# Tilt-rotor VTOL fixed-wing mapping drone

**Who and why**
- Survey crews map fields, quarries and roads from sites without a runway. Multicopters land too soon, and plain fixed-wing drones need a clear strip.
- They want one electric aircraft that rises and lands on the spot and cruises on its wing.

**Performance**
- Payload: the crews' 0.4 kg mapping camera, looking straight down.
- Take-off mass: 5 kg.
- Endurance: 45 minutes at 18 m/s, with two minutes of hover.
- Stall at 15 m/s or less.
- Balanced hover thrust at least 1.6 times the weight.
- Manoeuvre and gust load: 3 g.
- Touchdown at 1 m/s on grass.

**Size and handling**
- Span no more than 2 m.
- No piece longer than 1 m when packed.
- One person rigs it with at most three hand tools.

**Must fit**
- Camera: body 66 x 66 x 42 mm, lens 52 mm across reaching 18 mm below its flange, two M3 screws 78 mm apart.
- The crews' six-cell, 22.2 V battery system.

**Environment and safety**
- -5 to 45 °C, and a light shower on the way home.
- Motors stay dead until armed by hand, and can be stopped by radio.

**Business**
- 40 aircraft a year.
- A mid-priced professional tool: cost matters, but not above flying time.
- We are a small drone maker with a general workshop for plastics, wood, sheet and machined metal. Subcontractors offer composites, moulding, casting and electronics, and model-aircraft suppliers the rest.

**Design reasoning**

## What the brief asks of the airframe

I plan with 6.0 kg, not 5: the pieces come to an estimated 5.76 kg and the leads to 0.28 kg. The weight is then 59 N.

- **Hover:** 59 N x 1.6 = 94 N of balanced thrust.
- **3 g:** 59 x 3 / 2 = 89 N of lift on each half of the wing.
- **Stall:** with 0.45 m² and a lift coefficient of 1.25, √(2 x 59 / (1.225 x 0.45 x 1.25)) = 13 m/s.
- **Touchdown:** 1 m/s stopped in 10 mm is 50 m/s², so the pads push with 6 x (50 + 9.8) = 360 N.

Positions below are x forward, y from the centre line, in mm.

## Who lifts, who pulls

| Choice | Option | Result |
|---|---|---|
| Rotors | **Four, front pair tilts** | Two tilt units; the rear pair stops in cruise |
| | All four tilt | Two more 60 g servos with their brackets, for thrust that cruise does not need |
| | Three, one at the rear | The rear one must give 59 x 279/545 x 1.6 = 48 N |
| Tail | **V-tail on the fuselage** | Two panels, two servos, short booms |
| | Tail on the booms | Booms must run on past the rear rotors, into their wash |
| Wing | **Telescoping spars** | Longest wing piece 740 mm |
| | One spar through | About 1.7 m, over the packing limit |
| Shells | **Printed**, for the first test flights only | No moulds, but heavier |
| | **Moulded laminate**, for sale | Lighter, but a mould set for every shell and hand at 40 a year |

The front rotors stand at x 203 and the rear ones at x -342, with the balance point estimated at x -76. A front motor gives 26 N and a rear one 32 N. The front pair limits balanced thrust: 52 x (1 + 279/266) = 107 N, or 1.8 times the weight.

The rear discs overlap the wing. Moving them aft until they clear it, to about x -460, would cut balanced thrust to 52 x (1 + 279/384) = 90 N, or 1.52 times the weight. I keep the overlap. Straight on its plate, a rear motor would leave only about 7 mm between blade and wing, while a blade's half of the 32 N bends its tip by an estimated 10 mm, taken as carbon of 70 GPa. Four 12 mm spacers under each rear motor make the gap about 19 mm, enough for a blade that bends as far down.

The booms stand at y ±274. The 381 mm rear propellers then reach in to y 84, beside a fuselage about 65 mm in half width.

## Tilting a running motor

The rotor's axis crosses the tilt axis, so steady thrust makes no tilting moment. With the motor level, about 0.2 kg at 60 mm needs 0.12 N m, or 0.35 N m at 3 g. The servo is rated at 0.67 N m and stalls at 2 N m.

Its spline drives one cheek directly. A pushrod would add two joints with play. The other cheek runs on a 4 x 9 x 4 flanged bearing. In return, the servo's output carries half the thrust, 13 N, and about 20 N more from the spinning rotor when it tilts fast.

Travel is 10° back to 90° forward. Opposite tilts of 10° give yaw in the hover: 2 x 14.4 N x sin 10° x 0.274 m = 1.4 N m. The drive cheek meets a fixed side plate at both ends. At stall the aft stop sees 2 / 0.0155 = 130 N.

## Spars, booms and the joint between them

The main spar is a 16 x 14 carbon tube, ground to 15.9. At 3 g, 76 N acts 364 mm outside the fuselage: 27,700 / 157 mm³ = 176 MPa. The outer spar, 13.9 x 12, sees 15,400 / 117 = 132 MPa at the seam. Carbon fabric laminate takes about 500 MPa in compression, so both hold on paper; the supplier must confirm that strength for these tubes.

Rotor loads should not pass through a printed skin. Milled joiners therefore hold the spar ends and clamp the 16 x 14 boom, metal to tube. At the boom's pin hole, 26 N x 283 mm / 124 mm³ = 59 MPa. The lead slots face inboard, near the neutral axis for vertical bending.

Over 25 K, 560 mm of ASA grows about 1.2 mm more than carbon. The outer spar is bonded only at the mid wing's root and has 2 mm of end room in the tip cap.

## Control surfaces

Ailerons are 340 mm long. At 22.5 m/s, the slowest speed that gives 3 g, the hinge moment is about 310 Pa x 0.0184 m² x 0.054 m x 0.3 = 0.09 N m, against a rated 0.13. Equal 14 mm arms drive them one to one.

The ruddervator servos stay in the fuselage. Each crank takes the flat of a torque rod, so a tail panel pulls off without wiring. Two printed frames carry the panels' bending into the tail shell.

## Materials and processes at 40 a year

| Pieces | Material | Process and what it asks |
|---|---|---|
| Fuselage, hatches, wings, tail, control surfaces, servo tray and covers | ASA | Printed, the shells only until laminate replaces them; fuselage in three lengths, outer wing in two; wings upright, with sloped roofs and narrow bridges |
| Formers, ribs, battery tray, hatch spine | Plywood | Laser-cut, flat |
| Camera tray | Polycarbonate | Routed |
| Avionics tray, autopilot deck | Phenolic laminate | Routed |
| Joiners, clamps, cradles, drive cheeks, motor seats | Aluminium 6061-T6 | Milled from bar |
| Motor plates, idler cheeks, controller covers, tabs, horns, cranks | Aluminium 6061-T6 | Laser-cut, then drilled where needed |
| Torque rods; pivot pins | Aluminium 6061-T6; stainless 303 | Turned |
| Pads, buffers | Foam | Laser-cut |
| Power board | FR4 | Made as a four-layer board |

Carbon tubes, motors and their spacers, propellers, servos, bearings, plugs, fuses and electronics are bought.

## Power and leads

The pack is 22.2 V, 10 Ah: 222 Wh. Ideal hover power is 59 N x 8 m/s = 470 W; at 53 % overall that is 0.89 kW, or 40 A. Full thrust takes an estimated 94 A, through a 125 A fuse and 10 mm² leads. Each wing takes half of that, 47 A, and 2 x 30 = 60 A at its motors' peak, through 4 mm² leads. A damaged one could burn before the 125 A fuse blows, so each wing feed has its own 60 A fuse on the power board. Plus and minus are laced together to spare the compass.

Six stalled servos draw 2 x 2.5 + 4 x 0.9 = 8.6 A from a 10 A regulator, not through the autopilot. Motor leads run inside the booms, and the front ones cross the tilt axis in a loop.

The 40 g autopilot stands on four gel mounts of 0.47 N/mm: √(1,880 / 0.04) / 2π = 35 Hz, below the rotors' 80 Hz and more.

## Building and rigging

Trays and formers slide into the open fuselage sections, which are then glued. Boards, fuse and camera go in through the hatches. Tilt units and rear motors are built on the booms, which are clamped under the inner wings.

In the field, inner wings slide on with their booms and are held by thumb screws under the front hatch. Outer wings take one screw each, and tail panels a lock screw and a crank screw. A 1.5 and a 2 mm hex key do it all.

## Verdict on each target

| Target | Verdict |
|---|---|
| 0.4 kg camera, its mounting | Mounting met: screwed to its tray; the view through the 46 mm belly window is to be tested |
| 5 kg | Missed: about 6.0 kg, the price of printed shells. Moulded laminate must replace them and save at least 1.1 kg; its lay-up, without carbon round the radios, is to be worked out and a set weighed, and it costs the mould sets |
| 45 minutes | Missed: about 40. (178 Wh usable - 30 hover) / 236 W = 38 minutes, and 2 of hover; the 236 W assume a lift-to-drag ratio of 9 and 50 % efficiency: 59 / 9 x 18 / 0.5. At 5 kg it would be 49 / 9 x 18 / 0.5 = 196 W, and (178 - 30) / 196 W = 45 minutes, with nothing in hand, so cruise power must be measured in flight |
| Stall 15 m/s | 13 m/s calculated, 13.7 in the thinner air at 45 °C. That leaves under a tenth of the speed in hand and rests on an assumed lift coefficient, so the stall must be measured in flight before sale |
| Thrust 1.6 | 1.8 from the motors' ratings; to be tested, since the wing stands in part of the rear rotors' wash |
| 3 g | Spars hold by calculation, once their tubes' strength is confirmed; shells and glued joints to be tested |
| 1 m/s touchdown | To be tested: two 20 mm pads should crush by half, for which a foam that gives 360 N on average over that crush has still to be chosen |
| Span 2 m | Met: 1.8 m |
| Packed 1 m | Met: fuselage 873 mm |
| Three tools, one person | Tools met: two keys; one-person rigging to be tested |
| -5 to 45 °C | To be tested; spar growth is allowed for |
| Shower | To be tested: the tail bay drains, but motors, nose inlets and the speed controllers' covers are open; the electronics need a coating or baffles, which aren't in the model yet |
| 22.2 V | Voltage met: controllers and regulator are made for six cells. The crews must still be asked whether their packs fit the 165 x 64 x 59 mm space and the AS150U plug |
| Arming and radio stop | Both provided; to be tested |
| 40 a year, mid-priced | No mould tooling for printed shells; not costed, nor are the laminate's moulds; both must be before sale |

Weak spot I don't accept:
- The 19 mm blade clearance rests on an estimated bend. A blade that hits the wing can break and fly off, so the clearance must be checked with flexing blades before any flight.

Weak spot still open:
- The main leads may still turn the compass by up to an estimated 4° in the hover. The error must be measured at hover current and compensated in the autopilot before sale, or the compass moved.

To the buyer: the model that follows doesn't have the laminate shells yet. The blade check holds up its release for any flight. The shells, the stall and compass measurements and the costing hold up its sale, not the first test flights.

design.py (build123d, millimetres) builds the pieces and their assembly, and ends with product, the parts list, where each made piece names the folder of its shop programs. Its other words: bodies: what moves as one, the first standing still; joins: how the copies of a body hold; joints: a tree, each at 0 in the pose drawn; stops: copies that meet at the end of a range; loops: pins that close a linkage; cables: drawn only; order: each copy with the way it comes from, and how far; show: about six seconds of the product at work; yearly: how many are made in a year; spec: the ratings, loads, sizes and flows of such a product; drives: what moves each axis; tools: tool points with their payload; balances: it walks, flies, swims or balances. Part 1 of 4:

FILE: design.py
"""X forward, y to the left wing, z up."""

import math
from functools import cache

from build123d import *


LEFT, RIGHT = 1, -1
SIDES = (LEFT, RIGHT)
GLUE, LEAD_IN, FREE_FIT = 0.15, 0.3, 0.3  # bond line; chamfer at the mouth of a seat; play where a print slides
ADD, CUT, KEEP = Mode.ADD, Mode.SUBTRACT, Mode.INTERSECT
DATUM = 14  # heights count from a level this far above the floor, just under the keel; the belly pads reach down from there
STANDING = Pos(0, 0, DATUM)

POD_ROWS = [  # x, half width, belly, back, fullness above, fullness below; before the ends are domed
    (-655, 18, 53, 76, 2.3, 2.6),
    (-560, 35, 42.5, 93, 2.4, 2.7),
    (-480, 49, 33.5, 105, 2.4, 2.8),
    (-400, 59, 25.5, 114, 2.5, 2.9),
    (-320, 66.5, 18.5, 121, 2.7, 3),
    (-200, 75, 10, 130, 3.1, 3),
    (-80, 80, 4.5, 134.5, 3.4, 3.1),
    (30, 80.5, 3, 134.5, 3.2, 2.9),
    (120, 75.5, 4, 131.5, 2.8, 2.5),
    (218, 68, 6, 129, 2, 2),
]
TAIL_X, NOSE_X = POD_ROWS[0][0], POD_ROWS[-1][0]
NOSE_DOME, NOSE_FULLNESS, TAIL_DOME, END_FLAT = 130, 2.7, 40, 0.2
POD_WALL, POD_RIM, RIM_LENGTH, ROOT_WALL, ROOT_FILLET, NOSE_TIP = 1, 3, 5.5, 2, 6, 5
NOSE_SEAM, TAIL_SEAM = -15, -322  # three sections, to fit the printer
PORT_Y, PORT_Z, PORT_D, PORT_FLOOR, PORT_BORE = 44, 63, 7, 185, 4  # both ports let cooling air in
TAIL_BAY = [(-482, 17.5), (-552, 14), (-577, 8.5)]  # half outline
TAIL_BAY_SKIRT, TAIL_BAY_WINDOW = 80, (-544, 86.5)
DRAIN_X, DRAIN_D = -331, 6  # rain that falls into the open bay leaves at the tail's lowest point, behind the rear bulkhead
GPS_X, GPS_Z, GPS_D, GPS_LEAN = -356.5, 114.5, 62, 5
GPS_SLOT = (20, 7)  # under the receiver; it passes a ten-pin JST-GH plug
PAD_XS, PAD_LENGTH, PAD_WIDTH = (45, -190), 50, 60  # belly pads, each under a former
PAD_SEAT, PAD_FLOOR = 6, 1.6
PAD_T = DATUM + PAD_SEAT  # a touchdown at 1 m/s takes half of it, and leaves 7 under the keel
SWITCH_AT, SWITCH_D, SWITCH_BOSS = (-80, 79.8, 48), 10, 4.8  # arming switch under the left wing
PROBE_MAST, PROBE_TUBE, PROBE_FLAT = (5, 18), (4, 50), 4.2  # pitot-static probe opposite it, clear of boundary layer and slipstream: diameters and lengths; flat on its foot

# Hatches: half outlines as x, y, corner radius
FRONT_HATCH = [(175, 48, 14), (-100, 48, 4), (-100, 68, 4), (-180, 68, 4), (-180, 29, 1), (-200, 29, 1)]
REAR_HATCH = [(-200.5, 53, 9), (-255, 50, 150), (-316, 41, 9)]
FRONT_OPENING = [(170, 43, 10), (-105, 43, 4), (-105, 63, 3), (-175, 63, 3)]
REAR_OPENING = [(-206, 47, 6), (-255, 45, 150), (-311, 37, 6)]
FRONT_WELLS = [(163.5, 0, 114), (-191, 0, 125)]  # x, y, seat of the screw
REAR_WELLS = [(-245, 41.5, 117), (-245, -41.5, 117)]
WELL_D, WELL_WALL, HATCH_GAP, LEDGE_DEPTH = 10, 1.4, 0.4, 2.7
SPINE_X, SPINE_DEPTH = (-170, 148), 10  # holds the long hatch down against suction
FRONT_HATCH_TURN = Rot(0, 0, 45)  # its own axes lie across the printer's bed

# Frame inside the fuselage
PLY, THIN_PLY = 6, 3
SILL_Z, SILL_TOP, BAY_HALF = 27, 34, 38  # underside of the trays; the sills that hold their tongues
MID_TONGUE, SIDE_TONGUES, TONGUE_PLAY, TONGUE_RELIEF = [(0, 28)], [(-27, 16), (27, 16)], 0.2, 2  # y and width
SHOULDER = 1.6  # on the skin, for a former to stop on
NOSE_BULKHEAD_X, PAD_RIB_X, MIDDLE_BULKHEAD_X = 180.5, *PAD_XS
MAIN_TOP, MIDDLE_TOP, REAR_TOP, NOSE_TOP = 120, 97, 100, 96
REAR_SILL, MAIN_SILL, NOSE_SILL = 38, 42, 70  # the last two back the battery's buffers
TRAY_T, SHELF_T = 3, 2
FLOOR_RIB_X, FLOOR_RIB_HOLE = -92, (24, 17, 12)  # stiffens the belly and props the camera tray; y, z and diameter of a hole for a lead with its lug
FLOOR_Z = SILL_Z + TRAY_T
BATTERY, BUFFER = (165, 64, 59), (16, 56, 10)  # foam buffers: two stand before the pack, one lies behind it
BATTERY_X = NOSE_SEAM + PLY / 2 + BUFFER[0] + BATTERY[0] / 2  # the aircraft balances at x = -76 in the hover and -72 in cruise, 9 % of the mean chord before its neutral point
STRAP_XS, STRAP_W, STRAP_T = (24, 130), 20, 1.2
BATTERY_TRAY_W, BATTERY_WINDOWS = 70, ((24, 32, 32), (81, 62, 52), (130, 24, 32), (160, 24, 42))  # x, length, width
INLET_X, INLET_BODY, INLET_SCREWS, INLET_POLES = -48, (13, 27), 38, 14  # the battery's socket, AS150U
FUSE_X, FUSE, FUSE_SCREW_X, FUSE_SCREWS, FLANGE_T = -68, (20, 50, 18), -62, 60, 3
CAMERA_X, CAMERA, LENS_D, CAMERA_SCREWS = -130, (66, 66, 42), 52, 78
LENS_COLLAR = (3, 10)  # wall and top of the rim round the camera's window
STACK_X, STACK_PITCH = -250, 30.5  # 30.5 square board pattern, M3
BOARD, BOARD_T = (70, 64), 1.6
LOWER_STANDOFF, UPPER_STANDOFF = 6, 20
BOARD_Z = SILL_Z + SHELF_T + LOWER_STANDOFF
DECK_Z = BOARD_Z + BOARD_T + UPPER_STANDOFF
DAMPER_PITCH, DAMPER_H, DAMPER_WAIST = (64, 30), 13, (5, 5)  # a gel waist of 0.47 N/mm: the autopilot swings at 35 Hz and less, the rotors turn at 80 and more
AUTOPILOT, AUTOPILOT_Z = (54, 39, 17), DECK_Z + SHELF_T + DAMPER_H
REGULATOR_X, REGULATOR, SERVO_SOCKETS = -304, (22, 44, 12), (-15, -9, -3, 3, 9, 15)
RADIO_Y, RADIO_Z = 54, 78
CABLE_HOLE_Y, CABLE_HOLE_Z = 53, 44
SENSOR_AT, SENSOR, SENSOR_NIPPLES, PROBE_BARBS = (-30, -24), (16, 22, 8), ((-3, -5), (3, -5)), (-2.4, 2.4)
TERMINALS, TERMINAL, TERMINAL_PINS, RING_ANGLE = ((28, 10), (28, -10)), (12, 6), 4.435, 30  # plus and minus; width and height; pitch of the nine pins; both lugs point to the left
RING_T, RING_REACH, RING_BARREL = 1.2, 20, 7
FEEDS, REGULATOR_FEED, BOARD_SOCKET = ((-1.5, 26), (-1.5, -26)), (-28, 27), (-31, 0)  # sockets on the board: left and right wing, regulator, autopilot
WING_FUSE, WING_FUSES = (11, 7, 4), ((17, 25), (17, -25))  # on the board, for the left and right wing
XT60 = dict(body=(15.5, 8.2, 8), pitch=7.2, hole=4.5)
XT30 = dict(body=(10.2, 5.2, 6), pitch=5, hole=1.8)

# Wing
ROOT_Y, CRANK_Y, CAP_Y = 88, 280, 840
SPLIT_Y = 560  # the outer wing is printed in two lengths
WING_ROWS = [(ROOT_Y, 27, -311, 84), (CRANK_Y, 4, -257, 84), (CAP_Y, -40, -232, 85.5)]  # y, leading edge, trailing edge, chord line
CAP_ROWS = [(*WING_ROWS[-1], 1), (852, -44, -229, 87, 0.98), (864, -52, -225, 89.5, 0.92), (876, -65, -220, 93, 0.8), (887, -84, -215, 97, 0.64), (895, -107, -210, 100, 0.46), (900, -132, -207, 102, 0.3)]  # the same, and share of the thickness
WING_FOIL = ((0.212, 0.255, 0.112, 0.136), (0.124, 0.081, 0.103, 0.047))  # shape weights above and below: 12 % thick, cambered
TRAILING_EDGE = 1.2  # two beads
SKIN, RIM, END_RIB = 0.9, 1.4, 1.5
ROOT_VENTS = [(-51, 26), (-195, 13), (-213, 10)]  # x and diameter: cooling air passes on to the speed controllers
INNER_WEBS, OUTER_WEBS, WEB_HOLE_PITCH = (-50, -200), (-62, -179.7), 36
MAIN_SPAR, REAR_SPAR = (-80, 89, 16), (-175, 86.2, 10)  # x, z, diameter; tubes with a wall of 1
SLEEVE, SLIDE = 2, 0.1  # stock tubes in steps of 2; each inner one is ground under its size by this much
FUNNEL = (5.5, 11, 7)  # flare, length, and the throat's distance from the joiner; it leads a spar in
SPAR_LAP, PEG_LAP, PEG_DEPTH, CAP_PEG = 120, 25, 25, 8
LOCK_AT, LOCK_PIN_AT, LOCK_WELL_Z = (-100, 250), (-106, 288), 93
TAB_X, TAB_Y, TAB_Z, TAB_SLOT = (-111, -95), (243, 297), (85, 89), (7, 24)
WING_BOLT, BOLT_BOSS, BOLT_SHANK = (-112, 90), 3, 43  # x, z; height of its boss; the shank brings the knob under the hatch
CONNECTOR, CONNECTOR_BODY, CONNECTOR_SCREWS = (-140, 88), (26, 12), 34  # x, z
SERVO_PLUG, SERVO_PLUG_BODY, SERVO_PLUG_ROOM = (-140, 88), (10, 5), 16  # the plug hangs on its lead, goes in by hand, and lies in a wide hole
ESC_BAY, ESC_COVER, ESC_OPENING, ESC_SCREWS, ESC_COVER_T = (-128, 185), (72, 80), (28, 74), (65, 60), 1
ESC, ESC_PITCH = (25, 50, 8), 30
ESC_PLUG, PHASE_PLUG, PHASE_PITCH, PLUG_OUT = (13.5, 5.4), 4.5, 6, 7
LEAD_SLOT, LEAD_SLOT_SIZE = (-129, 247), (32, 26)  # under the wing
BAY_SEAT, BAY_LEDGE, BAY_BRIDGE = 1.2, 1.7, 8  # openings narrow to what the printer bridges
CAP_LOCK_AT, CAP_VENTS = (-130, 88), ((-98, 14), (-114, 13), (-146, 12), (-161, 10))  # x, z; x and diameter

# Lock of a tip cap or tail panel: a tab is bonded in it, and an M2 screw passes the tab
TANG_W, TANG_T, TANG_OUT, TANG_IN, TANG_SCREW = 10, 3, 12, 22, 7  # free and bonded length; the screw's distance from the seam
TANG_SEAT, TANG_WELL = 3.7, 4.4  # the screw head's seat over the tab's middle, and its well

# Ailerons, their servos and links
AILERON_Y, AILERON_X, AILERON_RANGE = (460, 800), -187, (-28, 22)
END_GAP, COVE_GAP, COVE_LIP, HINGE_ROD, HINGE_GRIP = 0.6, 0.8, 4, 3, 12
AILERON_INSET, AILERON_RIBS, HINGE_BUSH = 0.4, (540, 710), 6
SERVO_BAY, SERVO_COVER, SERVO_OPENING, SERVO_COVER_SCREWS = (-120, 602), (52, 56), (38, 48), (45, 28)
SERVO_CASE, SERVO_NOSE, SERVO_DOWN, SERVO_UP = (22.8, 12.2), 6.1, 15.9, 6.8  # case, axis from its end, depth and height from the ears
SERVO_EARS, SERVO_EAR_T, SERVO_HOLES = 32.3, 2.5, 27.8
SERVO_MID = SERVO_NOSE - SERVO_CASE[0] / 2
HORN, HORN_Z, HORN_T = 14, 11.3, 3
HORN_ROOT, HORN_ROOT_TOP = (3.5, 16), -1.5  # of the aileron's horn, behind and above the hinge
BALL_D, BALL_W, BALL_STUD, LINK_REACH, LINK_THREAD = 4.8, 5.2, 5, 14, 9

# V-tail, in the frame of the left hinge: x forward, y along the hinge, z square to the panel
DIHEDRAL, HINGE_SWEEP = 30, 10
FIN = Pos(-597, 41, 87.5) * Rot(DIHEDRAL, 0, 0) * Rot(0, 0, HINGE_SWEEP)
FIN_LEAD = [(118, 0), (108, 83), (94, 165), (80, 212), (63, 248), (44, 271), (21, 286), (-13, 300), (-45, 310)]
FIN_TRAIL = (-49, -53)  # at root and tip
TAIL_FOIL = ((0.142, 0.122, 0.121, 0.099),) * 2  # 10 % thick, symmetric
STUB_DEPTH, STUB_END, STUB_FILLET = 34, -4.5, 4
FIN_ROD_XS, FIN_ROD, FIN_ROD_PLAY, FIN_ROD_OUT, FIN_ROD_IN = (84, 24), 6, 0.05, 26, 90  # tubes that slide in carbon sleeves
FIN_LOCK_X, FIN_ROOT_GAP = 48, 0.25
FIN_WINDOWS = ((35, 9, 7), (67, 20, 10), (100, 16, 6))  # in the root rib: x, length, height
RUDDERVATOR_SPAN, RUDDERVATOR_NOSE, RUDDERVATOR_RANGE, FIN_LIP = 240, 4.4, (-20, 28), 3
TIP_PIN = (2, 16, 7)  # diameter, length, depth in the ruddervator
TORQUE_ROD, TORQUE_ROD_IN, TORQUE_FLAT, TORQUE_POINT = 4, 45, 0.5, (2.5, 1.6)  # its point: length and diameter
CRANK_Y0, CRANK_T, CRANK_HUB, CRANK_SCREW_ANGLE = -34, 6, 11, 60
CUP_D, CUP_DEPTH, CUP_OPEN = 14.8, 3, (-62, 80)  # the tray's cups keep the cranks in line while the rods are out; open between these angles
TAIL_SERVO, TAIL_TRAY_X, TAIL_RAIL_Z = (-505, 7.5, 56), (-520, -470), 49  # with its arm off, either servo slides outward and lifts out through the open bay
TAIL_TRAY_T, TAIL_TRAY_BAR, TAIL_TRAY_SHIFT, LEAD_NOTCH = 2.4, 5.3, 6, 3.4  # bars under the servos' ears; a notch this far outboard passes each lead
TAIL_TONGUE, TAIL_COLUMN = (6, 4), (-593, -585)  # the tray's tongue ends under the cups, in a shoe on the belly
TAIL_FRAMES = ((-523, 1.5), (-579.5, 4))  # x and thickness, behind the tray and behind the bay; they take the panels' bending into the shell
TAIL_FRAME_OPENING = [(TAIL_BAY_SKIRT, 17, 5), (59.5, 28.5, 4), (49, 14, 0), (30, 14, 0)]  # half outline as z, y, corner radius; cups and cranks pass it, and the keel drains through it

# Booms and clamps
BOOM_Y, BOOM_Z, BOOM_D = 274, 56, 16
BOOM_ENDS, BOOM_SLOTS, BOOM_SLOT = (-314, 158), (-112, -146), (26, 9)  # the slots let the leads in
CLAMP_W, CLAMP_T, CLAMP_SPLIT, CLAMP_SCREWS = 30, 6, 1, 22.5
FRONT_CLAMPS, REAR_CLAMPS = (117.5, 154.5), (-293.5, -310.5)
PLATE_T, PLATE_Z = 3, CLAMP_W / 2
BOOM_PIN = (3, 10, 6)  # against twist: diameter, length, tip above the boom's axis
JOINER_T, JOINER_RINGS, JOINER_LIP = 10, (2.5, 2), 1.5  # the lips keep the spars centred
JOINER_FOOT = (8, 29, 12)  # along the boom, across it, and top above its axis
SPAR_END = CRANK_Y - JOINER_LIP - 0.5

# Tilt unit, in the frame of the left pivot
TILT_X, TILT_RANGE = 203, (-10, 90)
TILT = Pos(TILT_X, BOOM_Y, BOOM_Z)
TILT_PLATE_NOSE, TILT_PLATE_W = 18.5, 42
TILT_SERVO, TILT_SERVO_NOSE, TILT_SERVO_DOWN, TILT_SERVO_UP = (40.4, 20), 10.1, 26.7, 10  # standard servo
TILT_EARS, TILT_EAR_T, TILT_HOLES, TILT_HOLE_D, TILT_COLLAR = 54.5, 2.5, (49.5, 10), 4.4, 1.6
TILT_SERVO_MID = TILT_SERVO_NOSE - TILT_SERVO[0] / 2
OUTPUT_GEAR = (16, 4.5, 7)  # diameter and heights; it keeps the spline in the case
SPLINE_D, SPLINE_ROOT, SPLINE_TEETH, SPLINE_PLAY, SPLINE_TOP = 5.9, 5.3, 25, 0.02, 15.4  # 25-tooth servo spline
CHEEK_Y, CHEEK_W, CHEEK_T, CHEEK_TOP = 22.5, 26, 3, 33
DRIVE_CHEEK_T, SPLINE_DEPTH, SPLINE_HOLE = 4, 3, 3.2  # a blind socket, whose floor the screw draws onto the spline's end
TILT_EAR_Y = CHEEK_Y + SPLINE_DEPTH - SPLINE_TOP
CRADLE_X, CRADLE_Y, CRADLE_Z, BRIDGE_Z = (-39, 18.5), (-22, 16.5), -12, 10.2
BRIDGE_WINDOW = ((-29, 9), (-16, 10))
CRADLE_SCREWS, POST_DEPTH, LUG_W, LUG_T = (49, 25), 8, 18, 5
STOP_X, STOP_Y = (-28, -CHEEK_W / 2), (22, CHEEK_Y + CHEEK_T)  # the fixed side plate, which ends the tilt both ways
SIDE_HOLES = [(x, z) for x in (-24.8, -19.2) for z in (-6, 0, 6)]
STOP_PLAY, HEEL = 0.6, 4  # the drive cheek's round end clears the side plate; its flat heel begins this far before the pivot
SEAT_Z, SEAT_T, SEAT_LENGTH, SEAT_SCREWS, SEAT_TAP = 26.5, 5, 32, 16, 7.5
BEARING_BORE, BEARING_D, BEARING_W, BEARING_FLANGE, SHIM = 4, 9, 4, 10.3, 0.5  # F684
BEARING_SEAT = BEARING_D - 0.01  # N7
PIN_THREAD, PIN_RELIEF, PIN_RELIEF_D, PIN_HEAD, PIN_HEAD_H, PIN_SLOT, PIN_PLAY = 4.8, 1.3, 2.3, 6, 2, 1, 0.01

# Motors and propellers
MOTOR_CIRCLE = 25  # four M3
FRONT_BELL, FRONT_PROP_SEAT, FRONT_SHAFT, FRONT_HUB = 42, 49.5, 6, (18, 9)
REAR_X, REAR_BELL, REAR_PROP_SEAT, REAR_HUB, REAR_PROP_SCREWS = -342, 57, 26, (20, 5), 12
REAR_LEAD_X = 17  # where the leads come up through the plate
REAR_SPACER = (7, 3.2, 12)  # diameter, bore, length; four under each rear motor keep a bent blade off the wing
FRONT_SIZE = dict(base=(40, 7.5), stator=(35, 12, 27), bell=(FRONT_BELL, 8, 31.5), top=39.5, seat=(14, FRONT_PROP_SEAT), windows=6)  # diameters and heights
REAR_SIZE = dict(base=(42, 5.5), stator=(50, 9.5, 15.5), bell=(REAR_BELL, 6.5, 18.5), top=24, seat=(REAR_HUB[0], REAR_PROP_SEAT), windows=6)
MOTOR_SHAFT, MOTOR_BEARING, MOTOR_TUBE, MOTOR_TEETH, MOTOR_POLES = 5, (11, 4), 14, 12, 14
FRONT_SHAFT_OUT, REAR_PILOT = 24, 4
FRONT_BLADE = [(5, 13, 20, 7, 0, 4.5), (16, 14, 38, 5.5, 0, 4.5), (32, 24, 33, 4, 0, 4), (52, 30, 26, 3.6, 0, 4), (78, 27, 19, 3, 0, 4), (104, 22, 14, 2.4, 0, 4), (130, 17, 11, 1.9, 0, 4), (155, 11, 9, 1.4, 0, 4)]  # radius, chord, pitch angle, thickness, lead, height
REAR_BLADE = [(8, 18, 0, 4, 0, 1.7), (16, 20, 3, 4, 0, 1.7), (26, 27, 13, 3.4, -1, 1.7), (44, 34, 18, 3, -2, 2), (72, 31, 15, 2.6, -1, 3), (104, 27, 12, 2.2, 0, 4), (136, 22, 10, 1.9, 0, 5), (164, 18, 8, 1.6, 0, 6), (181, 15, 7, 1.4, -1, 7), (190, 9, 6, 1.3, -4, 9)]
FRONT_ANGLES, REAR_ANGLES = {LEFT: 99, RIGHT: 80}, {LEFT: 116, RIGHT: 60}

# Fasteners
INSERT_D, INSERT_L = 4, 5  # heat-set insert M3
PILOT = 1.7  # for 2.2 tapping screws
CLEAR = {2: 2.4, 2.5: 2.9, 3: 3.4, 4: 4.5, 5: 5.3}
PITCH = {2: 0.4, 2.5: 0.45, 3: 0.5, 4: 0.7, 5: 0.8, 6: 1, 10: 0.75}
SUNK = 2.24  # head of a countersunk screw over its thread


# Features that the pieces share


def block(x, y, z, mode=ADD, at=Location()):
    """A box between two values on each axis."""
    with Locations(at * Pos(min(x), min(y), min(z))):
        Box(abs(x[1] - x[0]), abs(y[1] - y[0]), abs(z[1] - z[0]), align=Align.MIN, mode=mode)


def barrel(d, start, end, mode=ADD, at=Location()):
    """A cylinder between two points."""
    way = Vector(end) - Vector(start)
    with Locations(at * Plane(start, z_dir=way).location):
        Cylinder(d / 2, way.length, align=(Align.CENTER, Align.CENTER, Align.MIN), mode=mode)


def post(d, z0, z1, mode=ADD, xy=(0, 0), at=Location()):
    barrel(d, (*xy, z0), (*xy, z1), mode, at)


def spanwise(d, xz, y0, y1, mode=ADD, at=Location()):
    barrel(d, (xz[0], y0, xz[1]), (xz[0], y1, xz[1]), mode, at)


def lead_in(d, z, way):
    """Chamfers the mouth of a bore on the z axis, in the face that looks this way."""
    with Locations(facing((0, 0, z), way)):
        Cone(d / 2 - LEAD_IN, d / 2 + LEAD_IN, 2 * LEAD_IN, align=(Align.CENTER, Align.CENTER, Align.MAX), mode=CUT)


def about(middle, size):
    return (middle - size / 2, middle + size / 2)


def steps(start, end, count):
    return [start + (end - start) * k / count for k in range(count + 1)]


def corners(pitch, middle=(0, 0)):
    return [(x, y) for x in about(middle[0], pitch[0]) for y in about(middle[1], pitch[1])]


def symmetric(half, grow=0):
    """A face from half an outline of x, y, corner radius."""
    points = [*half, *[(x, -y, r) for x, y, r in reversed(half)]][::-1]
    face = Face(Wire.make_polygon([(x, y) for x, y, _ in points]))
    for x, y, radius in points:
        face = face.fillet_2d(radius, [face.vertices().sort_by_distance((x, y, 0))[0]]) if radius else face
    return Face(face.outer_wire().offset_2d(grow)) if grow else face


def prism(face, z0, z1):
    return Solid.extrude(Pos(0, 0, z0) * face, (0, 0, z1 - z0))


def arcs(points):
    """Arcs through an odd number of points, three at a time."""
    return [Edge.make_three_point_arc(*points[k : k + 3]) for k in range(0, len(points) - 2, 2)]


def mirrored(shape):
    with BuildPart() as other:
        add(shape)
        mirror(about=Plane.XZ, mode=Mode.REPLACE)
    return other.part


def sided(side, place):
    """A place on the left, or its mirror image on the right."""
    plane = Plane(place)
    return Plane(*(Vector(v.X, side * v.Y, v.Z) for v in (plane.origin, plane.x_dir, plane.z_dir))).location


def turned(side, place, thickness=0):
    """The same for a flat piece, which serves on the right when it is turned over."""
    return place if side == LEFT else sided(RIGHT, place * Pos(0, 0, thickness) * Rot(180, 0, 0))


def facing(origin, z_dir, x_dir=None):
    return Plane(origin, x_dir=x_dir, z_dir=z_dir).location


def through(rows, at):
    """Smooth values between rows, at a value of their first column."""
    k = min(max(sum(row[0] <= at for row in rows) - 1, 0), len(rows) - 2)
    a, b, before, after = rows[k], rows[k + 1], rows[max(k - 1, 0)], rows[min(k + 2, len(rows) - 1)]
    step = b[0] - a[0]
    t = (at - a[0]) / step
    leave = [step * (q - p) / (b[0] - before[0]) for p, q in zip(before, b)]
    arrive = [step * (q - p) / (after[0] - a[0]) for p, q in zip(a, after)]
    return [(1 + 2 * t) * (1 - t) ** 2 * u + t * (1 - t) ** 2 * p + t * t * (3 - 2 * t) * v + t * t * (t - 1) * q for u, v, p, q in zip(a, b, leave, arrive)][1:]


# The fuselage's skin


def pod_row(x, wall=0):
    """Half width, belly, back and fullness at x, a wall inside the skin."""
    if wall:
        here, aft, fore = pod_row(x), pod_row(x - 0.1), pod_row(x + 0.1)
        return [here[i] + way * wall * math.hypot(1, (fore[i] - aft[i]) / 0.2) for i, way in enumerate((-1, 1, -1))] + here[3:]
    half, low, high, above, below = through(POD_ROWS, x)
    dome = math.sqrt((1 - max(1 - (NOSE_X - x) / NOSE_DOME, 0) ** NOSE_FULLNESS) * (1 - max(1 - (x - TAIL_X) / TAIL_DOME, 0) ** 2))
    mid, rise = (low + high) / 2, dome * (high - low) / 2
    return [half * dome, mid - rise, mid + rise, above, below]


def pod_outline(x, wall=0, count=32):
    """Points (y, z) round a section, from the keel."""
    half, low, high, above, below = pod_row(x, wall)
    points = []
    for k in range(count):
        across, up = math.sin(2 * math.pi * k / count), -math.cos(2 * math.pi * k / count)
        full = above if up > 0 else below
        reach = (abs(across) ** full + abs(up) ** full) ** (-1 / full)
        points.append((half * reach * across, (low + high + (high - low) * reach * up) / 2))
    return points


def pod_side(x, z, wall=0):
    half, low, high, above, below = pod_row(x, wall)
    up = (2 * z - low - high) / (high - low)
    full = above if up > 0 else below
    return half * (1 - abs(up) ** full) ** (1 / full)


def pod_back(x, y):
    """The point of the fuselage's back above x, y."""
    half, low, high, above, _ = pod_row(x)
    return Vector(x, y, (low + high + (high - low) * (1 - abs(y / half) ** above) ** (1 / above)) / 2)


def on_back(outline, grow=0):
    """A plug through the fuselage's back, whose sides are square to the skin."""
    wires = [[], [], [], []]
    for edge in symmetric(outline, grow).outer_wire().order_edges():
        count, rows = 4 + int(edge.length / 25), []
        for x, y, _ in (edge @ (k / count) for k in range(count + 1)):
            normal = (pod_back(x + 0.1, y) - pod_back(x - 0.1, y)).cross(pod_back(x, y + 0.1) - pod_back(x, y - 0.1)).normalized()
            inner, outer = pod_back(x, y) - normal * (LEDGE_DEPTH + 1), pod_back(x, y) + normal * 2
            rows.append((Vector(inner.X, inner.Y, 90), inner, outer, Vector(outer.X, outer.Y, 150)))
        for wire, points in zip(wires, zip(*rows)):
            wire.append(Edge.make_spline(list(points), parameters=list(range(count + 1))))
    return Solid.make_loft([Wire(edges) for edges in wires], ruled=True)


def pod_section(x, wall=0):
    points = [Vector(x, y, z) for y, z in pod_outline(x, wall)]
    return Wire([Edge.make_spline(points, periodic=True, parameters=list(range(len(points) + 1)))])


@cache
def hull(wall=0):
    """The fuselage's body, a wall inside the skin, lofted through sections that crowd at the domes."""
    aft, fore = TAIL_X + END_FLAT + 3 * wall, NOSE_X - END_FLAT - 2 * wall
    fine = [aft + (fore - aft) * (1 - math.cos(math.pi * k / 1000)) / 2 for k in range(1001)]
    run = [0]
    for a, b in zip(fine, fine[1:]):
        run.append(run[-1] + math.hypot(b - a, 2 * (pod_row(b, wall)[0] - pod_row(a, wall)[0])))
    count = 48
    return Solid.make_loft([pod_section(through(list(zip(run, fine)), run[-1] * k / count)[0], wall) for k in range(count + 1)])


# Aerofoils


def ordinate(foil, side, t, chord, thick=1):
    """Height of the upper (1) or lower (-1) face over the chord line, t of the chord from the nose."""
    a, b, c, d = foil[side < 0]
    shape = a * (1 - t) ** 3 + 3 * b * t * (1 - t) ** 2 + 3 * c * t * t * (1 - t) + d * t**3
    return side * (thick * chord * math.sqrt(t) * (1 - t) * shape + t * TRAILING_EDGE / 2)


def foil_points(foil, lead, trail, z, thick=1, wall=0):
    """Points (x, z) from the trailing edge over the nose and back, a wall inside the skin."""
    chord, end, points = lead - trail, 1, []
    height = lambda side, t: ordinate(foil, side, t, chord, thick)
    while wall and height(1, end) - height(-1, end) < 2 * wall + 1:
        end -= 0.002
    skip = 0.7 if wall else 0  # the hollow's nose is blunter than the skin's
    for k in range(-12, 13):
        side, t = (1 if k < 0 else -1), end * ((abs(k) + skip) / (12 + skip)) ** 2
        slope = (height(side, t + 1e-6) - height(side, t)) / (1e-6 * chord)
        skin = wall and wall + 0.4 * (1 - 2 * t) ** 10  # a little thicker at nose and tail
        inward = skin * side / math.hypot(1, slope)
        points.append((lead - t * chord - inward * slope, z + height(side, t) - inward) if k else (lead - 1.1 * skin, z + (height(1, 2 * t) + height(-1, 2 * t)) / 2))
    return points


def foil_section(foil, y, *sizes, wall=0):
    points = [Vector(x, y, z) for x, z in foil_points(foil, *sizes, wall=wall)]
    return Wire([Edge.make_spline(points, parameters=list(range(len(points)))), Edge.make_line(points[-1], points[0])])


def wing_row(y, inner=None):
    a, b = WING_ROWS[:2] if (y < CRANK_Y if inner is None else inner) else WING_ROWS[1:]
    return [p + (q - p) * (y - a[0]) / (b[0] - a[0]) for p, q in zip(a[1:], b[1:])]


def wing_face(side, x, y):
    lead, trail, z = wing_row(y)
    return z + ordinate(WING_FOIL, side, (lead - x) / (lead - trail), lead - trail)


def wing_middle(x, y):
    return (wing_face(1, x, y) + wing_face(-1, x, y)) / 2


def wing_body(*stations):
    """A length of wing through stations of y and wall."""
    return Solid.make_loft([foil_section(WING_FOIL, y, *wing_row(y), wall=wall) for y, wall in stations], ruled=True)


def wing_skin(y0, y1):
    return Solid.make_loft([foil_section(WING_FOIL, y, *wing_row(y)) for y in steps(y0, y1, 8)])


def wing_room(closed, mouth, rib):
    """The hollow of a length of wing, from its end rib to the thickened rim of its mouth, which takes so much of a plywood rib."""
    way = math.copysign(1, mouth - closed)
    return wing_body(*[(y, SKIN) for y in steps(closed + way * END_RIB, mouth - way * (rib + 6), 8)], (mouth - way * (rib + 1), RIM), (mouth + way, RIM))


def underside(x, y):
    """A frame on the wing's lower face, z into the wing."""
    along = Vector(20, 0, wing_face(-1, x + 10, y) - wing_face(-1, x - 10, y))
    across = Vector(0, 20, wing_face(-1, x, y + 10) - wing_face(-1, x, y - 10))
    return facing((x, y, wing_face(-1, x, y)), along.cross(across), along)


def aileron_axis(y):
    """The hinge line's point at y, and the radius of the aileron's nose there."""
    ends = [((wing_face(1, AILERON_X, e) + wing_face(-1, AILERON_X, e)) / 2, (wing_face(1, AILERON_X, e) - wing_face(-1, AILERON_X, e)) / 2 - AILERON_INSET) for e in AILERON_Y]
    z, radius = (p + (q - p) * (y - AILERON_Y[0]) / (AILERON_Y[1] - AILERON_Y[0]) for p, q in zip(*ends))
    return Vector(AILERON_X, y, z), radius


def fin_row(share):
    """y, leading edge and trailing edge of the tail panel, a share of the way along its leading edge."""
    lead = Edge.make_spline([Vector(p) for p in FIN_LEAD]).position_at(share)
    return lead.Y, lead.X, FIN_TRAIL[0] + (FIN_TRAIL[1] - FIN_TRAIL[0]) * lead.Y / FIN_LEAD[-1][1]


def fin_body(start, end, wall=0):
    return Solid.make_loft([foil_section(TAIL_FOIL, *fin_row(share), 0, wall=wall) for share in steps(start, end, 18)])


def stub_body(y0, y1, wall=0):
    sweep = (FIN_LEAD[1][0] - FIN_LEAD[0][0]) / FIN_LEAD[1][1]
    return Solid.make_loft([foil_section(TAIL_FOIL, y, FIN_LEAD[0][0] + sweep * y, FIN_TRAIL[0], 0, wall=wall) for y in (y0, y1)], ruled=True)


def flap_section(axis, radius, trail, wall=0):
    """A control surface's section: a round nose about its hinge, and straight flanks to the trailing edge."""
    radius, edge = radius - wall, TRAILING_EDGE / 2
    end = trail + (axis - trail) * (wall / (radius + wall - edge))
    up, forward = Vector(0, 0, 1), Vector(1, 0, 0)
    lean = math.asin((radius - edge) / (axis - end).length)
    above, below = (axis + (up * (way * math.cos(lean)) - forward * math.sin(lean)) * radius for way in (1, -1))
    return Wire([Edge.make_line(end + up * edge, above), Edge.make_three_point_arc(above, axis + forward * radius, below), Edge.make_line(below, end - up * edge), Edge.make_line(end - up * edge, end + up * edge)])


def aileron_body(y0, y1, wall=0):
    return Solid.make_loft([flap_section(*aileron_axis(y), Vector(wing_row(y)[1], y, wing_row(y)[2]), wall) for y in (y0, y1)], ruled=True)


def ruddervator_body(y0, y1, wall=0):
    trail = lambda y: Vector(FIN_TRAIL[0] + (FIN_TRAIL[1] - FIN_TRAIL[0]) * y / FIN_LEAD[-1][1], y, 0)
    return Solid.make_loft([flap_section(Vector(0, y, 0), RUDDERVATOR_NOSE, trail(y), wall) for y in (y0, y1)], ruled=True)


# Places that follow from the sizes, on the left

UP, DOWN, FORE, AFT, OUT, IN = (0, 0, 1), (0, 0, -1), (1, 0, 0), (-1, 0, 0), (0, 1, 0), (0, -1, 0)
FINS = [turned(side, FIN) for side in SIDES]
SWITCH, PROBE = facing(SWITCH_AT, OUT), sided(RIGHT, facing(SWITCH_AT, OUT, FORE))
GPS = Pos(GPS_X, 0, GPS_Z) * Rot(0, -GPS_LEAN, 0)
ESC_FRAME, SERVO_FRAME = underside(*ESC_BAY), underside(*SERVO_BAY)
WING_SERVO_Z = BAY_SEAT + 0.2 + SERVO_CASE[1] / 2
WING_SERVO = SERVO_FRAME * facing((SERVO_MID, 0, WING_SERVO_Z), OUT, AFT)
WING_HORN = SERVO_FRAME * facing((SERVO_MID, 0, WING_SERVO_Z), OUT, DOWN)
WING_HORN_BALL = WING_HORN * Pos(HORN, 0, HORN_Z + HORN_T + BALL_W / 2)
CONTROL_HORN = facing(aileron_axis(round(WING_HORN_BALL.position.Y - BALL_W / 2 - HORN_T))[0], OUT, DOWN)
CONTROL_HORN_BALL = CONTROL_HORN * Pos(HORN, 0, HORN_T + BALL_W / 2)
TAIL_SERVO_AT, TAIL_HORN = facing(TAIL_SERVO, UP, AFT), facing(TAIL_SERVO, UP, OUT)
TAIL_HORN_BALL = TAIL_HORN * facing((HORN, 0, HORN_Z - BALL_W / 2), DOWN, FORE)
CRANK = FIN * facing((0, CRANK_Y0, 0), OUT, DOWN)
CRANK_BALL = CRANK * facing((HORN, 0, -BALL_W / 2), DOWN, FORE)
CRANK_SCREW_WAY = Vector(math.cos(math.radians(CRANK_SCREW_ANGLE)), math.sin(math.radians(CRANK_SCREW_ANGLE)), 0)  # aft and down, in the crank's frame
CRANK_SCREW = CRANK * facing((0, 0, CRANK_T / 2), CRANK_SCREW_WAY)
FIN_LOCK = FIN * Pos(FIN_LOCK_X, 0, 0)  # a lock's frame: on the seam, y into what it holds, z toward the screw's head
CAP_LOCK = facing((CAP_LOCK_AT[0], CAP_Y, CAP_LOCK_AT[1]), DOWN, AFT)
TRAY_HOLES = [(x, y) for x, pitch in ((CAMERA_X, CAMERA_SCREWS), (INLET_X, INLET_SCREWS), (FUSE_SCREW_X, FUSE_SCREWS)) for y in about(0, pitch)]
MOTOR_HOLES = [(MOTOR_CIRCLE / 2 * math.cos(math.radians(a)), MOTOR_CIRCLE / 2 * math.sin(math.radians(a))) for a in range(45, 360, 90)]
FRONT_MOTOR = TILT * Pos(0, 0, SEAT_Z + SEAT_T)
REAR_MOUNT = Pos(REAR_X, BOOM_Y, BOOM_Z + PLATE_Z + PLATE_T)  # on the plate, under the spacers
REAR_MOTOR = REAR_MOUNT * Pos(0, 0, REAR_SPACER[2])


# Locks of the tip caps and tail panels


def tang_room(at, y0, y1, grow, mode=CUT):
    block(about(0, TANG_W + 2 * grow), (y0, y1), about(0, TANG_T + 2 * grow), mode, at)


def tang_socket(at):
    """Leaves the tab's socket standing in a hollow, tied to both skins."""
    tang_room(at, 0, TANG_IN + 2, 1.3)
    block(about(0, 1), (0, TANG_IN + 2), (-20, 20), CUT, at)


def tang_seat(at):
    """The tab's slot and the screw's well."""
    tang_room(at, -TANG_OUT - 0.5, 1, 0.2)
    post(TANG_WELL, TANG_SEAT, 20, CUT, (0, -TANG_SCREW), at)
    post(CLEAR[2], -TANG_SEAT + 0.3, TANG_SEAT, CUT, (0, -TANG_SCREW), at)


@cache
def make_lock_tang():
    """y = 0 on the seam. The glue keys into its slot."""
    with BuildPart() as tang:
        with BuildSketch():
            with Locations((0, (TANG_IN - TANG_OUT) / 2)):
                RectangleRounded(TANG_W, TANG_IN + TANG_OUT, 3)
            with Locations((0, TANG_IN / 2)):
                SlotOverall(TANG_IN - 7, 4, rotation=90, mode=CUT)
            with Locations((0, -TANG_SCREW)):
                Circle(1, mode=CUT)  # tapped M2
        extrude(amount=TANG_T)
    return tang.part


# Fuselage


@cache
def pod_body():
    """The outside: the hull, with wing roots and tail stubs blended into it."""
    root = wing_body((50, 0), (ROOT_Y + 20, 0))
    with BuildPart() as stub:
        add(stub_body(-STUB_DEPTH, 0))
        block((STUB_END, 200), (-50, 10), (-20, 20), KEEP)
    with BuildPart() as pod:
        add([hull(), root, root.mirror(Plane.XZ)])
        fillet([e for e in pod.edges() if 55 < abs(e.center().Y) < ROOT_Y and e.length > 100], ROOT_FILLET)
        block((TAIL_X - 1, NOSE_X + 1), (-ROOT_Y, ROOT_Y), (0, 200), KEEP)
        with Locations(*FINS):
            add(stub.part)
        fillet([e for e in pod.edges() if e.length > 100 and any((e.center() - (fin * Pos(FIN_LEAD[0][0], -STUB_DEPTH / 2)).position).length < 8 for fin in FINS)], STUB_FILLET)
    return pod.part


def pad_outline(x, grow):
    return Pos(x, 0) * symmetric([(PAD_LENGTH / 2, PAD_WIDTH / 2, 14), (-PAD_LENGTH / 2, PAD_WIDTH / 2, 14)], grow)


def bulkhead_outline(x, wall):
    """The section at x as a face in the XY plane."""
    points = [Vector(p) for p in pod_outline(x, wall)]
    return Face(Wire(arcs(points + points[:1])))


def across(x):
    """Where a bulkhead's sketch stands, with its thickness along x."""
    return facing((x, 0, 0), FORE, OUT)


def slab(x0, x1, top=200):
    return Solid.make_box(x1 - x0, 200, top + 10, Plane((x0, -100, -10)))


def hatch_seats(hatches, wells):
    with BuildPart() as seats:
        for outline, _ in hatches:
            add(on_back(outline, HATCH_GAP))
        add(hull(POD_WALL + 0.3), mode=CUT)
        for x, y, z in wells:
            post(WELL_D + 2 * WELL_WALL + 2 * HATCH_GAP, z - WELL_WALL, 150, xy=(x, y))
            post(INSERT_D, z - WELL_WALL - INSERT_L - 1.3, z, xy=(x, y))
    return seats.part


def pod_shell(aft, fore, hatches=(), wells=(), pad=None, seams=(), shoulders=(), roots=True):
    """A length of the fuselage, with hatch ledges, screw bosses, pad seat, and the rims and shoulders that take the formers."""
    root = wing_body((45, POD_WALL), (ROOT_Y - ROOT_WALL, POD_WALL))
    with BuildPart() as room:
        add(hull(POD_WALL))
        if roots:
            add([root, root.mirror(Plane.XZ)])
        add(slab(aft - 1, min(fore + 1, NOSE_X - NOSE_TIP)), mode=KEEP)
        for x, top in seams:
            add(slab(x - RIM_LENGTH, x + RIM_LENGTH).cut(hull(POD_RIM), slab(x - PLY / 2 - 0.1, x + PLY / 2 + 0.1, top + 0.3)), mode=CUT)
            add(slab(x - PLY / 2 - 0.1, x + PLY / 2 + 0.1, top + 0.3).cut(hull(POD_RIM - 1)), mode=CUT)
        for x, way, top in shoulders:
            add(slab(*about(x + way * (THIN_PLY + SHOULDER + 0.2) / 2, SHOULDER), top).cut(hull(POD_RIM)), mode=CUT)
        for outline, _ in hatches:
            add(on_back(outline, 2.5).cut(hull(LEDGE_DEPTH)), mode=CUT)
        if pad:
            add(prism(pad_outline(pad, 3), 0, PAD_SEAT + PAD_FLOOR), mode=CUT)
            add(prism(pad_outline(pad, -0.4), PAD_SEAT + PAD_FLOOR, 24).cut(slab(*about(pad, THIN_PLY + 2 * SHOULDER + 1))))  # a rib stays under the former
        add([on_back(opening) for _, opening in hatches])
        for x, y, z in wells:  # bosses of the hatch screws
            with BuildSketch(Plane.XY.offset(z - WELL_WALL - INSERT_L - 2.5)):
                with Locations((x + 3 * (x > 0), y)):
                    SlotOverall(WELL_D + 7 + 6 * (x > 0), WELL_D + 6.4)
            extrude(amount=50, mode=CUT)
    with BuildPart() as shell:
        add(pod_body())
        add(slab(aft, fore), mode=KEEP)
        if pad:
            add(prism(pad_outline(pad, 1), PAD_SEAT, 22))
            add(prism(pad_outline(pad, 1.5), 0, PAD_SEAT), mode=CUT)
        add(room.part, mode=CUT)
        if hatches:
            add(hatch_seats(hatches, wells), mode=CUT)
    return shell.part


HATCHES = [(FRONT_HATCH, FRONT_OPENING), (REAR_HATCH, REAR_OPENING)]
SEAMS = [(NOSE_SEAM, MAIN_TOP), (TAIL_SEAM, REAR_TOP)]


def make_fuselage_nose():
    with BuildPart() as nipples:
        for side in SIDES:
            barrel(PORT_D + 2 * POD_WALL, (PORT_FLOOR - 2, side * PORT_Y, PORT_Z), (NOSE_X, side * PORT_Y, PORT_Z))
        add(hull(POD_WALL / 2), mode=KEEP)
    with BuildPart() as nose:
        add(pod_shell(NOSE_SEAM, NOSE_X, HATCHES[:1], FRONT_WELLS[:1], PAD_XS[0], SEAMS[:1], [(PAD_RIB_X, 1, SILL_Z - 1)]))
        add(nipples.part)
        for side in SIDES:
            barrel(PORT_D, (PORT_FLOOR, side * PORT_Y, PORT_Z), (NOSE_X, side * PORT_Y, PORT_Z), CUT)
            barrel(PORT_BORE, (PORT_FLOOR - 3, side * PORT_Y, PORT_Z), (NOSE_X, side * PORT_Y, PORT_Z), CUT)
    return nose.part


def make_fuselage_centre():
    inside, window, (switch_x, switch_y, switch_z) = ROOT_Y - ROOT_WALL, LENS_D - 6, SWITCH_AT
    with BuildPart() as bosses:
        for side in SIDES:
            for x, z, d in (MAIN_SPAR, REAR_SPAR):  # seats of the spar sleeves
                spanwise(d + 6, (x, z), side * (inside - 8), side * (inside + 1))
            spanwise(11, WING_BOLT, side * (inside - BOLT_BOSS), side * (inside + 1))
            spanwise(SWITCH_D + 6, (switch_x, switch_z), side * (switch_y - SWITCH_BOSS), side * switch_y)
    with BuildPart() as collar:
        post(window + 2 * LENS_COLLAR[0], 0, LENS_COLLAR[1], xy=(CAMERA_X, 0))
        add(hull(POD_WALL / 2), mode=KEEP)
    with BuildPart() as holes:
        for side in SIDES:
            for x, z, d in (MAIN_SPAR, REAR_SPAR):
                spanwise(d + SLEEVE + GLUE, (x, z), side * (inside - 9), side * (ROOT_Y + 1))
            spanwise(CLEAR[4], WING_BOLT, side * (inside - 3), side * (ROOT_Y + 1))
            for x, d in ROOT_VENTS:
                spanwise(d, (x, wing_middle(x, ROOT_Y + PLY)), side * (inside - 0.5), side * (ROOT_Y + 1))
            block(about(CONNECTOR[0], CONNECTOR_BODY[0] + 0.6), (side * (inside - 1), side * (ROOT_Y + 1)), about(CONNECTOR[1], CONNECTOR_BODY[1] + 0.6))
            with Locations(*[facing((x, side * ROOT_Y, CONNECTOR[1]), (0, side, 0)) for x in about(CONNECTOR[0], CONNECTOR_SCREWS)]):
                CounterSinkHole(CLEAR[2] / 2, SUNK + 0.1, ROOT_WALL + 1, 90, mode=ADD)
            spanwise(SWITCH_D + GLUE, (switch_x, switch_z), side * (switch_y - SWITCH_BOSS - 1), side * (switch_y + 1))
        block((PROBE_FLAT + GLUE / 2, SWITCH_D), about(0, SWITCH_D), (-SWITCH_BOSS - 2, 2), CUT, PROBE)  # the flat keeps the probe pointing ahead
        post(window, -1, 15, xy=(CAMERA_X, 0))  # the camera looks through here
    with BuildPart() as centre:
        add(pod_shell(TAIL_SEAM, NOSE_SEAM, HATCHES, FRONT_WELLS[1:] + REAR_WELLS, PAD_XS[1], SEAMS, [(MIDDLE_BULKHEAD_X, -1, 66), (FLOOR_RIB_X, -1, SILL_Z - 1)]))
        add([bosses.part, collar.part])
        add(holes.part, mode=CUT)
    return centre.part


def tail_frames():
    """Each ties both stubs to the sides and to the bay's skirt"""
    with BuildPart() as stub:
        add(stub_body(1 - STUB_DEPTH, -ROOT_WALL / 2, POD_WALL / 2))
        block((0, 200), (-50, 10), (-20, 20), KEEP)
    with BuildPart() as frames:
        add(hull(POD_WALL / 2))
        with Locations(*FINS):
            add(stub.part)
        add(Compound([slab(*about(x, t)) for x, t in TAIL_FRAMES]), mode=KEEP)
        add(facing((TAIL_X, 0, 0), FORE, UP) * prism(symmetric(TAIL_FRAME_OPENING), 0, TAIL_SEAM - TAIL_X), mode=CUT)
    return frames.part

def make_fuselage_tail():
    bay = [(x, y, 1) for x, y in TAIL_BAY]
    with BuildPart() as stub_room:
        add(stub_body(-STUB_DEPTH + 2, -ROOT_WALL, POD_WALL))
        block((6, 200), (-50, 10), (-20, 20), KEEP)
    with BuildPart() as inner:  # what grows from the skin inward
        add(prism(symmetric(bay, POD_WALL), TAIL_BAY_SKIRT, 120))
        post(GPS_D + 3, -2, 12, at=GPS)
        for side in SIDES:  # rails of the servo tray
            rail = [(x, side * y) for x in TAIL_TRAY_X for y in (pod_side(x, TAIL_RAIL_Z, POD_WALL) - 6, 60)]
            with BuildSketch(Plane.XY.offset(TAIL_RAIL_Z - GLUE)):
                Polygon(*[rail[k] for k in (0, 2, 3, 1)][::side], align=None)
            extrude(amount=-1.6)
        block((TAIL_COLUMN[0] - 2, TAIL_COLUMN[1] + 2), about(0, TAIL_TONGUE[0] + 5), (40, TAIL_RAIL_Z + 3))  # shoe of the tray's tongue
        mouth = [(TAIL_COLUMN[1] + 3, TAIL_TONGUE[0] / 2 + 1.6, 0), (TAIL_COLUMN[1] - 2, TAIL_TONGUE[0] / 2 + GLUE, 0), (TAIL_COLUMN[0] - GLUE, TAIL_TONGUE[0] / 2 + GLUE, 0)]
        add(prism(symmetric(mouth), TAIL_RAIL_Z - GLUE, TAIL_RAIL_Z + 4), mode=CUT)
        add(hull(POD_WALL / 2), mode=KEEP)
    with BuildPart() as tail:
        add(pod_shell(TAIL_X, TAIL_SEAM, seams=SEAMS[1:], roots=False))
        with Locations(*FINS):
            add(stub_room.part, mode=CUT)
        add(inner.part)
        add(tail_frames())
        add(prism(symmetric(bay), TAIL_BAY_SKIRT - 1, 130), mode=CUT)
        block(about(TAIL_BAY_WINDOW[0], 8), (-17, 17), about(TAIL_BAY_WINDOW[1], 8), CUT)
        post(DRAIN_D, 0, SILL_Z, CUT, (DRAIN_X, 0))
        post(GPS_D + 0.6, 0, 20, CUT, at=GPS)
        block((-GPS_D / 2 - 9, 0), (-3.5, 3.5), (0, 20), CUT, GPS)
        block((-GPS_D / 2 - 9, -GPS_D / 2 - 9 + GPS_SLOT[0]), about(0, GPS_SLOT[1]), (-6, 1), CUT, GPS)
        for side, fin in zip(SIDES, FINS):
            spanwise(TORQUE_ROD + 3.6, (0, 0), CRANK_Y0 + CRANK_T + 0.5, -10, at=fin)
            for x, web in zip(FIN_ROD_XS, ((1.2, 14.8), (7, 12.8))):  # seats of the rods' sleeves
                spanwise(FIN_ROD + SLEEVE + 2.8, (x, 0), -FIN_ROD_OUT - 2, -1, at=fin)
                block(about(x, web[0]), (-16, -1), about(0, web[1]), at=fin)
                spanwise(FIN_ROD + SLEEVE + 2 * GLUE, (x, 0), -FIN_ROD_OUT - 0.3, 1, CUT, fin)
            spanwise(TORQUE_ROD + 0.25, (0, 0), CRANK_Y0 + CRANK_T, 1, CUT, fin)
            lock = fin * Pos(FIN_LOCK_X, 0, 0) * Rot(0, 180 * (side == RIGHT), 0)
            tang_room(lock, -TANG_OUT - 2, -1, 1.5, ADD)
            block(about(0, TANG_WELL + 3), (-TANG_SCREW - 4, -1), about(0, 14.4), at=lock)
            tang_seat(lock)
            post(4.5, 12, 50, CUT, at=sided(side, CRANK_SCREW))  # a key reaches the crank's set screw
    return tail.part


def hatch(outline, wells):
    with BuildPart() as under:
        add(hull(POD_WALL))
        for x, y, z in wells:
            post(WELL_D + 2 * WELL_WALL, z - WELL_WALL, 150, CUT, (x, y))
    with BuildPart() as lid:
        add(hull())
        add(on_back(outline), mode=KEEP)
        add(under.part, mode=CUT)
        for x, y, z in wells:
            post(WELL_D, z, 150, CUT, (x, y))
            post(CLEAR[3], z - 5, z, CUT, (x, y))
    return lid.part


def make_front_hatch():
    with BuildPart() as lid:
        with Locations(FRONT_HATCH_TURN):
            add(hatch(FRONT_HATCH, FRONT_WELLS))
    return lid.part


def make_hatch_spine():
    """x as on the aircraft, y its height"""
    upper = [Vector(x, pod_row(x, POD_WALL + GLUE)[2]) for x in steps(*SPINE_X, 12)]
    lower = [p - (0, SPINE_DEPTH) for p in upper[::-3]]
    with BuildPart() as spine:
        with BuildSketch():
            add(Face(Wire([*arcs(upper[::-1]), Edge.make_line(upper[0], lower[-1]), *arcs(lower[::-1]), Edge.make_line(lower[0], upper[-1])])))
        extrude(amount=THIN_PLY, dir=UP)
    return spine.part


def make_rear_hatch():
    return hatch(REAR_HATCH, REAR_WELLS)


@cache
def make_belly_pad():
    with BuildPart() as pad:
        extrude(pad_outline(0, 0), PAD_T, UP)
    return pad.part


@cache
def make_battery_buffer():
    with BuildPart() as buffer:
        with BuildSketch():
            RectangleRounded(*BUFFER[:2], 2)
        extrude(amount=BUFFER[2])
    return buffer.part


# Bulkheads and trays


def bulkhead(x, wall, top, thickness, holes, mortises=(), sill=SILL_TOP, keel=0):
    """A U-shaped former. Holes are y, z, diameter; mortises are a tray's tongues and its thickness."""
    with BuildPart() as former:
        with BuildSketch():
            add(bulkhead_outline(x, wall))
            with Locations((0, top)):
                Rectangle(200, 120, align=(Align.CENTER, Align.MIN), mode=CUT)
            with Locations((0, sill)):
                Rectangle(2 * BAY_HALF, 120, align=(Align.CENTER, Align.MIN), mode=CUT)
            with Locations((0, keel)):
                Rectangle(200, 20, align=(Align.CENTER, Align.MAX), mode=CUT)
            for y, z, d in holes:
                with Locations((y, z)):
                    Circle(d / 2, mode=CUT)
            for tongues, t in mortises:
                for y, width in tongues:
                    with Locations((y, SILL_Z)):
                        Rectangle(width + TONGUE_PLAY, max(t + TONGUE_PLAY, thickness), align=(Align.CENTER, Align.MIN), mode=CUT)
        extrude(amount=thickness)
    return former.part


def make_nose_bulkhead():
    return bulkhead(NOSE_BULKHEAD_X + THIN_PLY / 2, POD_WALL + GLUE, NOSE_TOP, THIN_PLY, [(side * PORT_Y, PORT_Z, PORT_D) for side in SIDES], [(MID_TONGUE, TRAY_T)], NOSE_SILL)


def make_main_bulkhead():
    return bulkhead(NOSE_SEAM, POD_RIM - 1 + GLUE, MAIN_TOP, PLY, [(side * y, z, d) for side in SIDES for y, z, d in ((55, 100, 22), (58, 71, 28), (CABLE_HOLE_Y + 2, CABLE_HOLE_Z - 1, 20), (10, 15.5, 11), (26, 17, 10))], [(MID_TONGUE + SIDE_TONGUES, TRAY_T)], MAIN_SILL)


def make_middle_bulkhead():
    return bulkhead(MIDDLE_BULKHEAD_X - THIN_PLY / 2, POD_WALL + GLUE, MIDDLE_TOP, THIN_PLY, [(side * CABLE_HOLE_Y, CABLE_HOLE_Z + 2, 22) for side in SIDES], [(MID_TONGUE, SHELF_T), (SIDE_TONGUES, TRAY_T)])  # the holes pass an XT60 plug


def make_rear_bulkhead():
    return bulkhead(TAIL_SEAM - PLY / 2, POD_RIM - 1 + GLUE, REAR_TOP, PLY, [(side * 50, z, 14) for side in SIDES for z in (56, 76)], [(MID_TONGUE, SHELF_T)], REAR_SILL)


def make_floor_rib():
    return bulkhead(FLOOR_RIB_X - THIN_PLY / 2, POD_WALL + GLUE, SILL_Z, THIN_PLY, [(side * FLOOR_RIB_HOLE[0], *FLOOR_RIB_HOLE[1:]) for side in SIDES])


def make_pad_rib():
    """Takes the battery's weight straight to the front pad."""
    return bulkhead(PAD_RIB_X + THIN_PLY / 2, POD_WALL + GLUE, SILL_Z, THIN_PLY, [(y, 17.5, 10) for y in (-30, -10, 10, 30)], keel=PAD_SEAT + PAD_FLOOR + GLUE)


def tray_plan(ends, width, tongues):
    """A tray between two formers, each given as x and thickness. Its shoulders space them, and its tongues pass them."""
    aft, fore = (x + way * (t / 2 + TONGUE_PLAY / 2) for (x, t), way in zip(ends, (1, -1)))
    with BuildSketch() as plan:
        with Locations(((aft + fore) / 2, 0)):
            Rectangle(fore - aft, width)
        for shoulder, (_, t), way in zip((aft, fore), ends, (-1, 1)):
            for y, across_it in tongues:
                with Locations((shoulder + way * t / 2, y)):
                    Rectangle(t, across_it)
                with Locations(*[(shoulder, edge) for edge in about(y, across_it + 2 * TONGUE_RELIEF) if abs(edge) < width / 2 - 4]):
                    Circle(TONGUE_RELIEF, mode=CUT)
    return plan.sketch


def make_battery_tray():
    plan = tray_plan(((NOSE_SEAM, PLY), (NOSE_BULKHEAD_X, THIN_PLY)), BATTERY_TRAY_W, MID_TONGUE)
    with BuildPart() as tray:
        with BuildSketch():
            add(plan)
            add(symmetric([(NOSE_BULKHEAD_X + 4, 22, 0), (NOSE_BULKHEAD_X - 32, 40, 0), (NOSE_SEAM - PLY, 40, 0)]), mode=KEEP)  # it narrows with the nose
            for x in STRAP_XS:  # notches for the straps
                with Locations(*[(x, side * (BATTERY[1] / 2 + 5)) for side in SIDES]):
                    RectangleRounded(STRAP_W + 6, 10, 2.5, mode=CUT)
            for x, length, width in BATTERY_WINDOWS:
                with Locations((x, 0)):
                    RectangleRounded(length, width, 6, mode=CUT)
        extrude(amount=TRAY_T)
    return tray.part


def make_camera_tray():
    half = SIDE_TONGUES[1][0] + SIDE_TONGUES[1][1] / 2
    outline = tray_plan(((MIDDLE_BULKHEAD_X, THIN_PLY), (NOSE_SEAM, PLY)), 2 * half, SIDE_TONGUES)
    with BuildPart() as tray:
        with BuildSketch() as plan:
            add(outline)
            with Locations((CAMERA_X, 0)):
                SlotOverall(CAMERA_SCREWS + 14, 24, rotation=90)
            fillet([v for v in plan.vertices() if abs(abs(v.Y) - half) < 0.01 and abs(v.X - CAMERA_X) < 15], 4)
            with Locations((CAMERA_X, 0)):
                Circle(LENS_D / 2 + 1, mode=CUT)
            with Locations((INLET_X, 0)):
                RectangleRounded(INLET_BODY[0] + 0.6, INLET_BODY[1] + 0.6, 2, mode=CUT)
            with Locations(*TRAY_HOLES):
                Circle(INSERT_D / 2, mode=CUT)
            with Locations((FUSE_X - 9, 0)):
                RectangleRounded(18, 40, 6, mode=CUT)
            with Locations((CAMERA_X - 43, 0)):
                RectangleRounded(14, 52, 6, mode=CUT)
            with Locations((SENSOR_AT[0] - 1, 8)):
                RectangleRounded(12, 36, 5, mode=CUT)
        extrude(amount=TRAY_T)
    return tray.part


def make_avionics_tray():
    plan = tray_plan(((TAIL_SEAM, PLY), (MIDDLE_BULKHEAD_X, THIN_PLY)), BOARD[1] - 4, MID_TONGUE)
    with BuildPart() as tray:
        with BuildSketch():
            add(plan)
            with Locations((STACK_X + 36, 0)):
                RectangleRounded(26, 44, 6, mode=CUT)
            with Locations((STACK_X - 31, 0)):
                RectangleRounded(16, 44, 6, mode=CUT)
            with Locations((REGULATOR_X, 0)):
                RectangleRounded(10, 30, 4, mode=CUT)
            with Locations((STACK_X, 0)):
                Circle(10, mode=CUT)
                with GridLocations(STACK_PITCH, STACK_PITCH, 2, 2):
                    Circle(CLEAR[3] / 2, mode=CUT)
        extrude(amount=SHELF_T)
    return tray.part


def make_autopilot_deck():
    with BuildPart() as deck:
        with BuildSketch():
            RectangleRounded(DAMPER_PITCH[0] + 11, STACK_PITCH + 11, 4)
            Circle(10, mode=CUT)
            with Locations(*corners((STACK_PITCH, STACK_PITCH)), *corners(DAMPER_PITCH)):
                Circle(CLEAR[3] / 2, mode=CUT)
        extrude(amount=SHELF_T)
    return deck.part
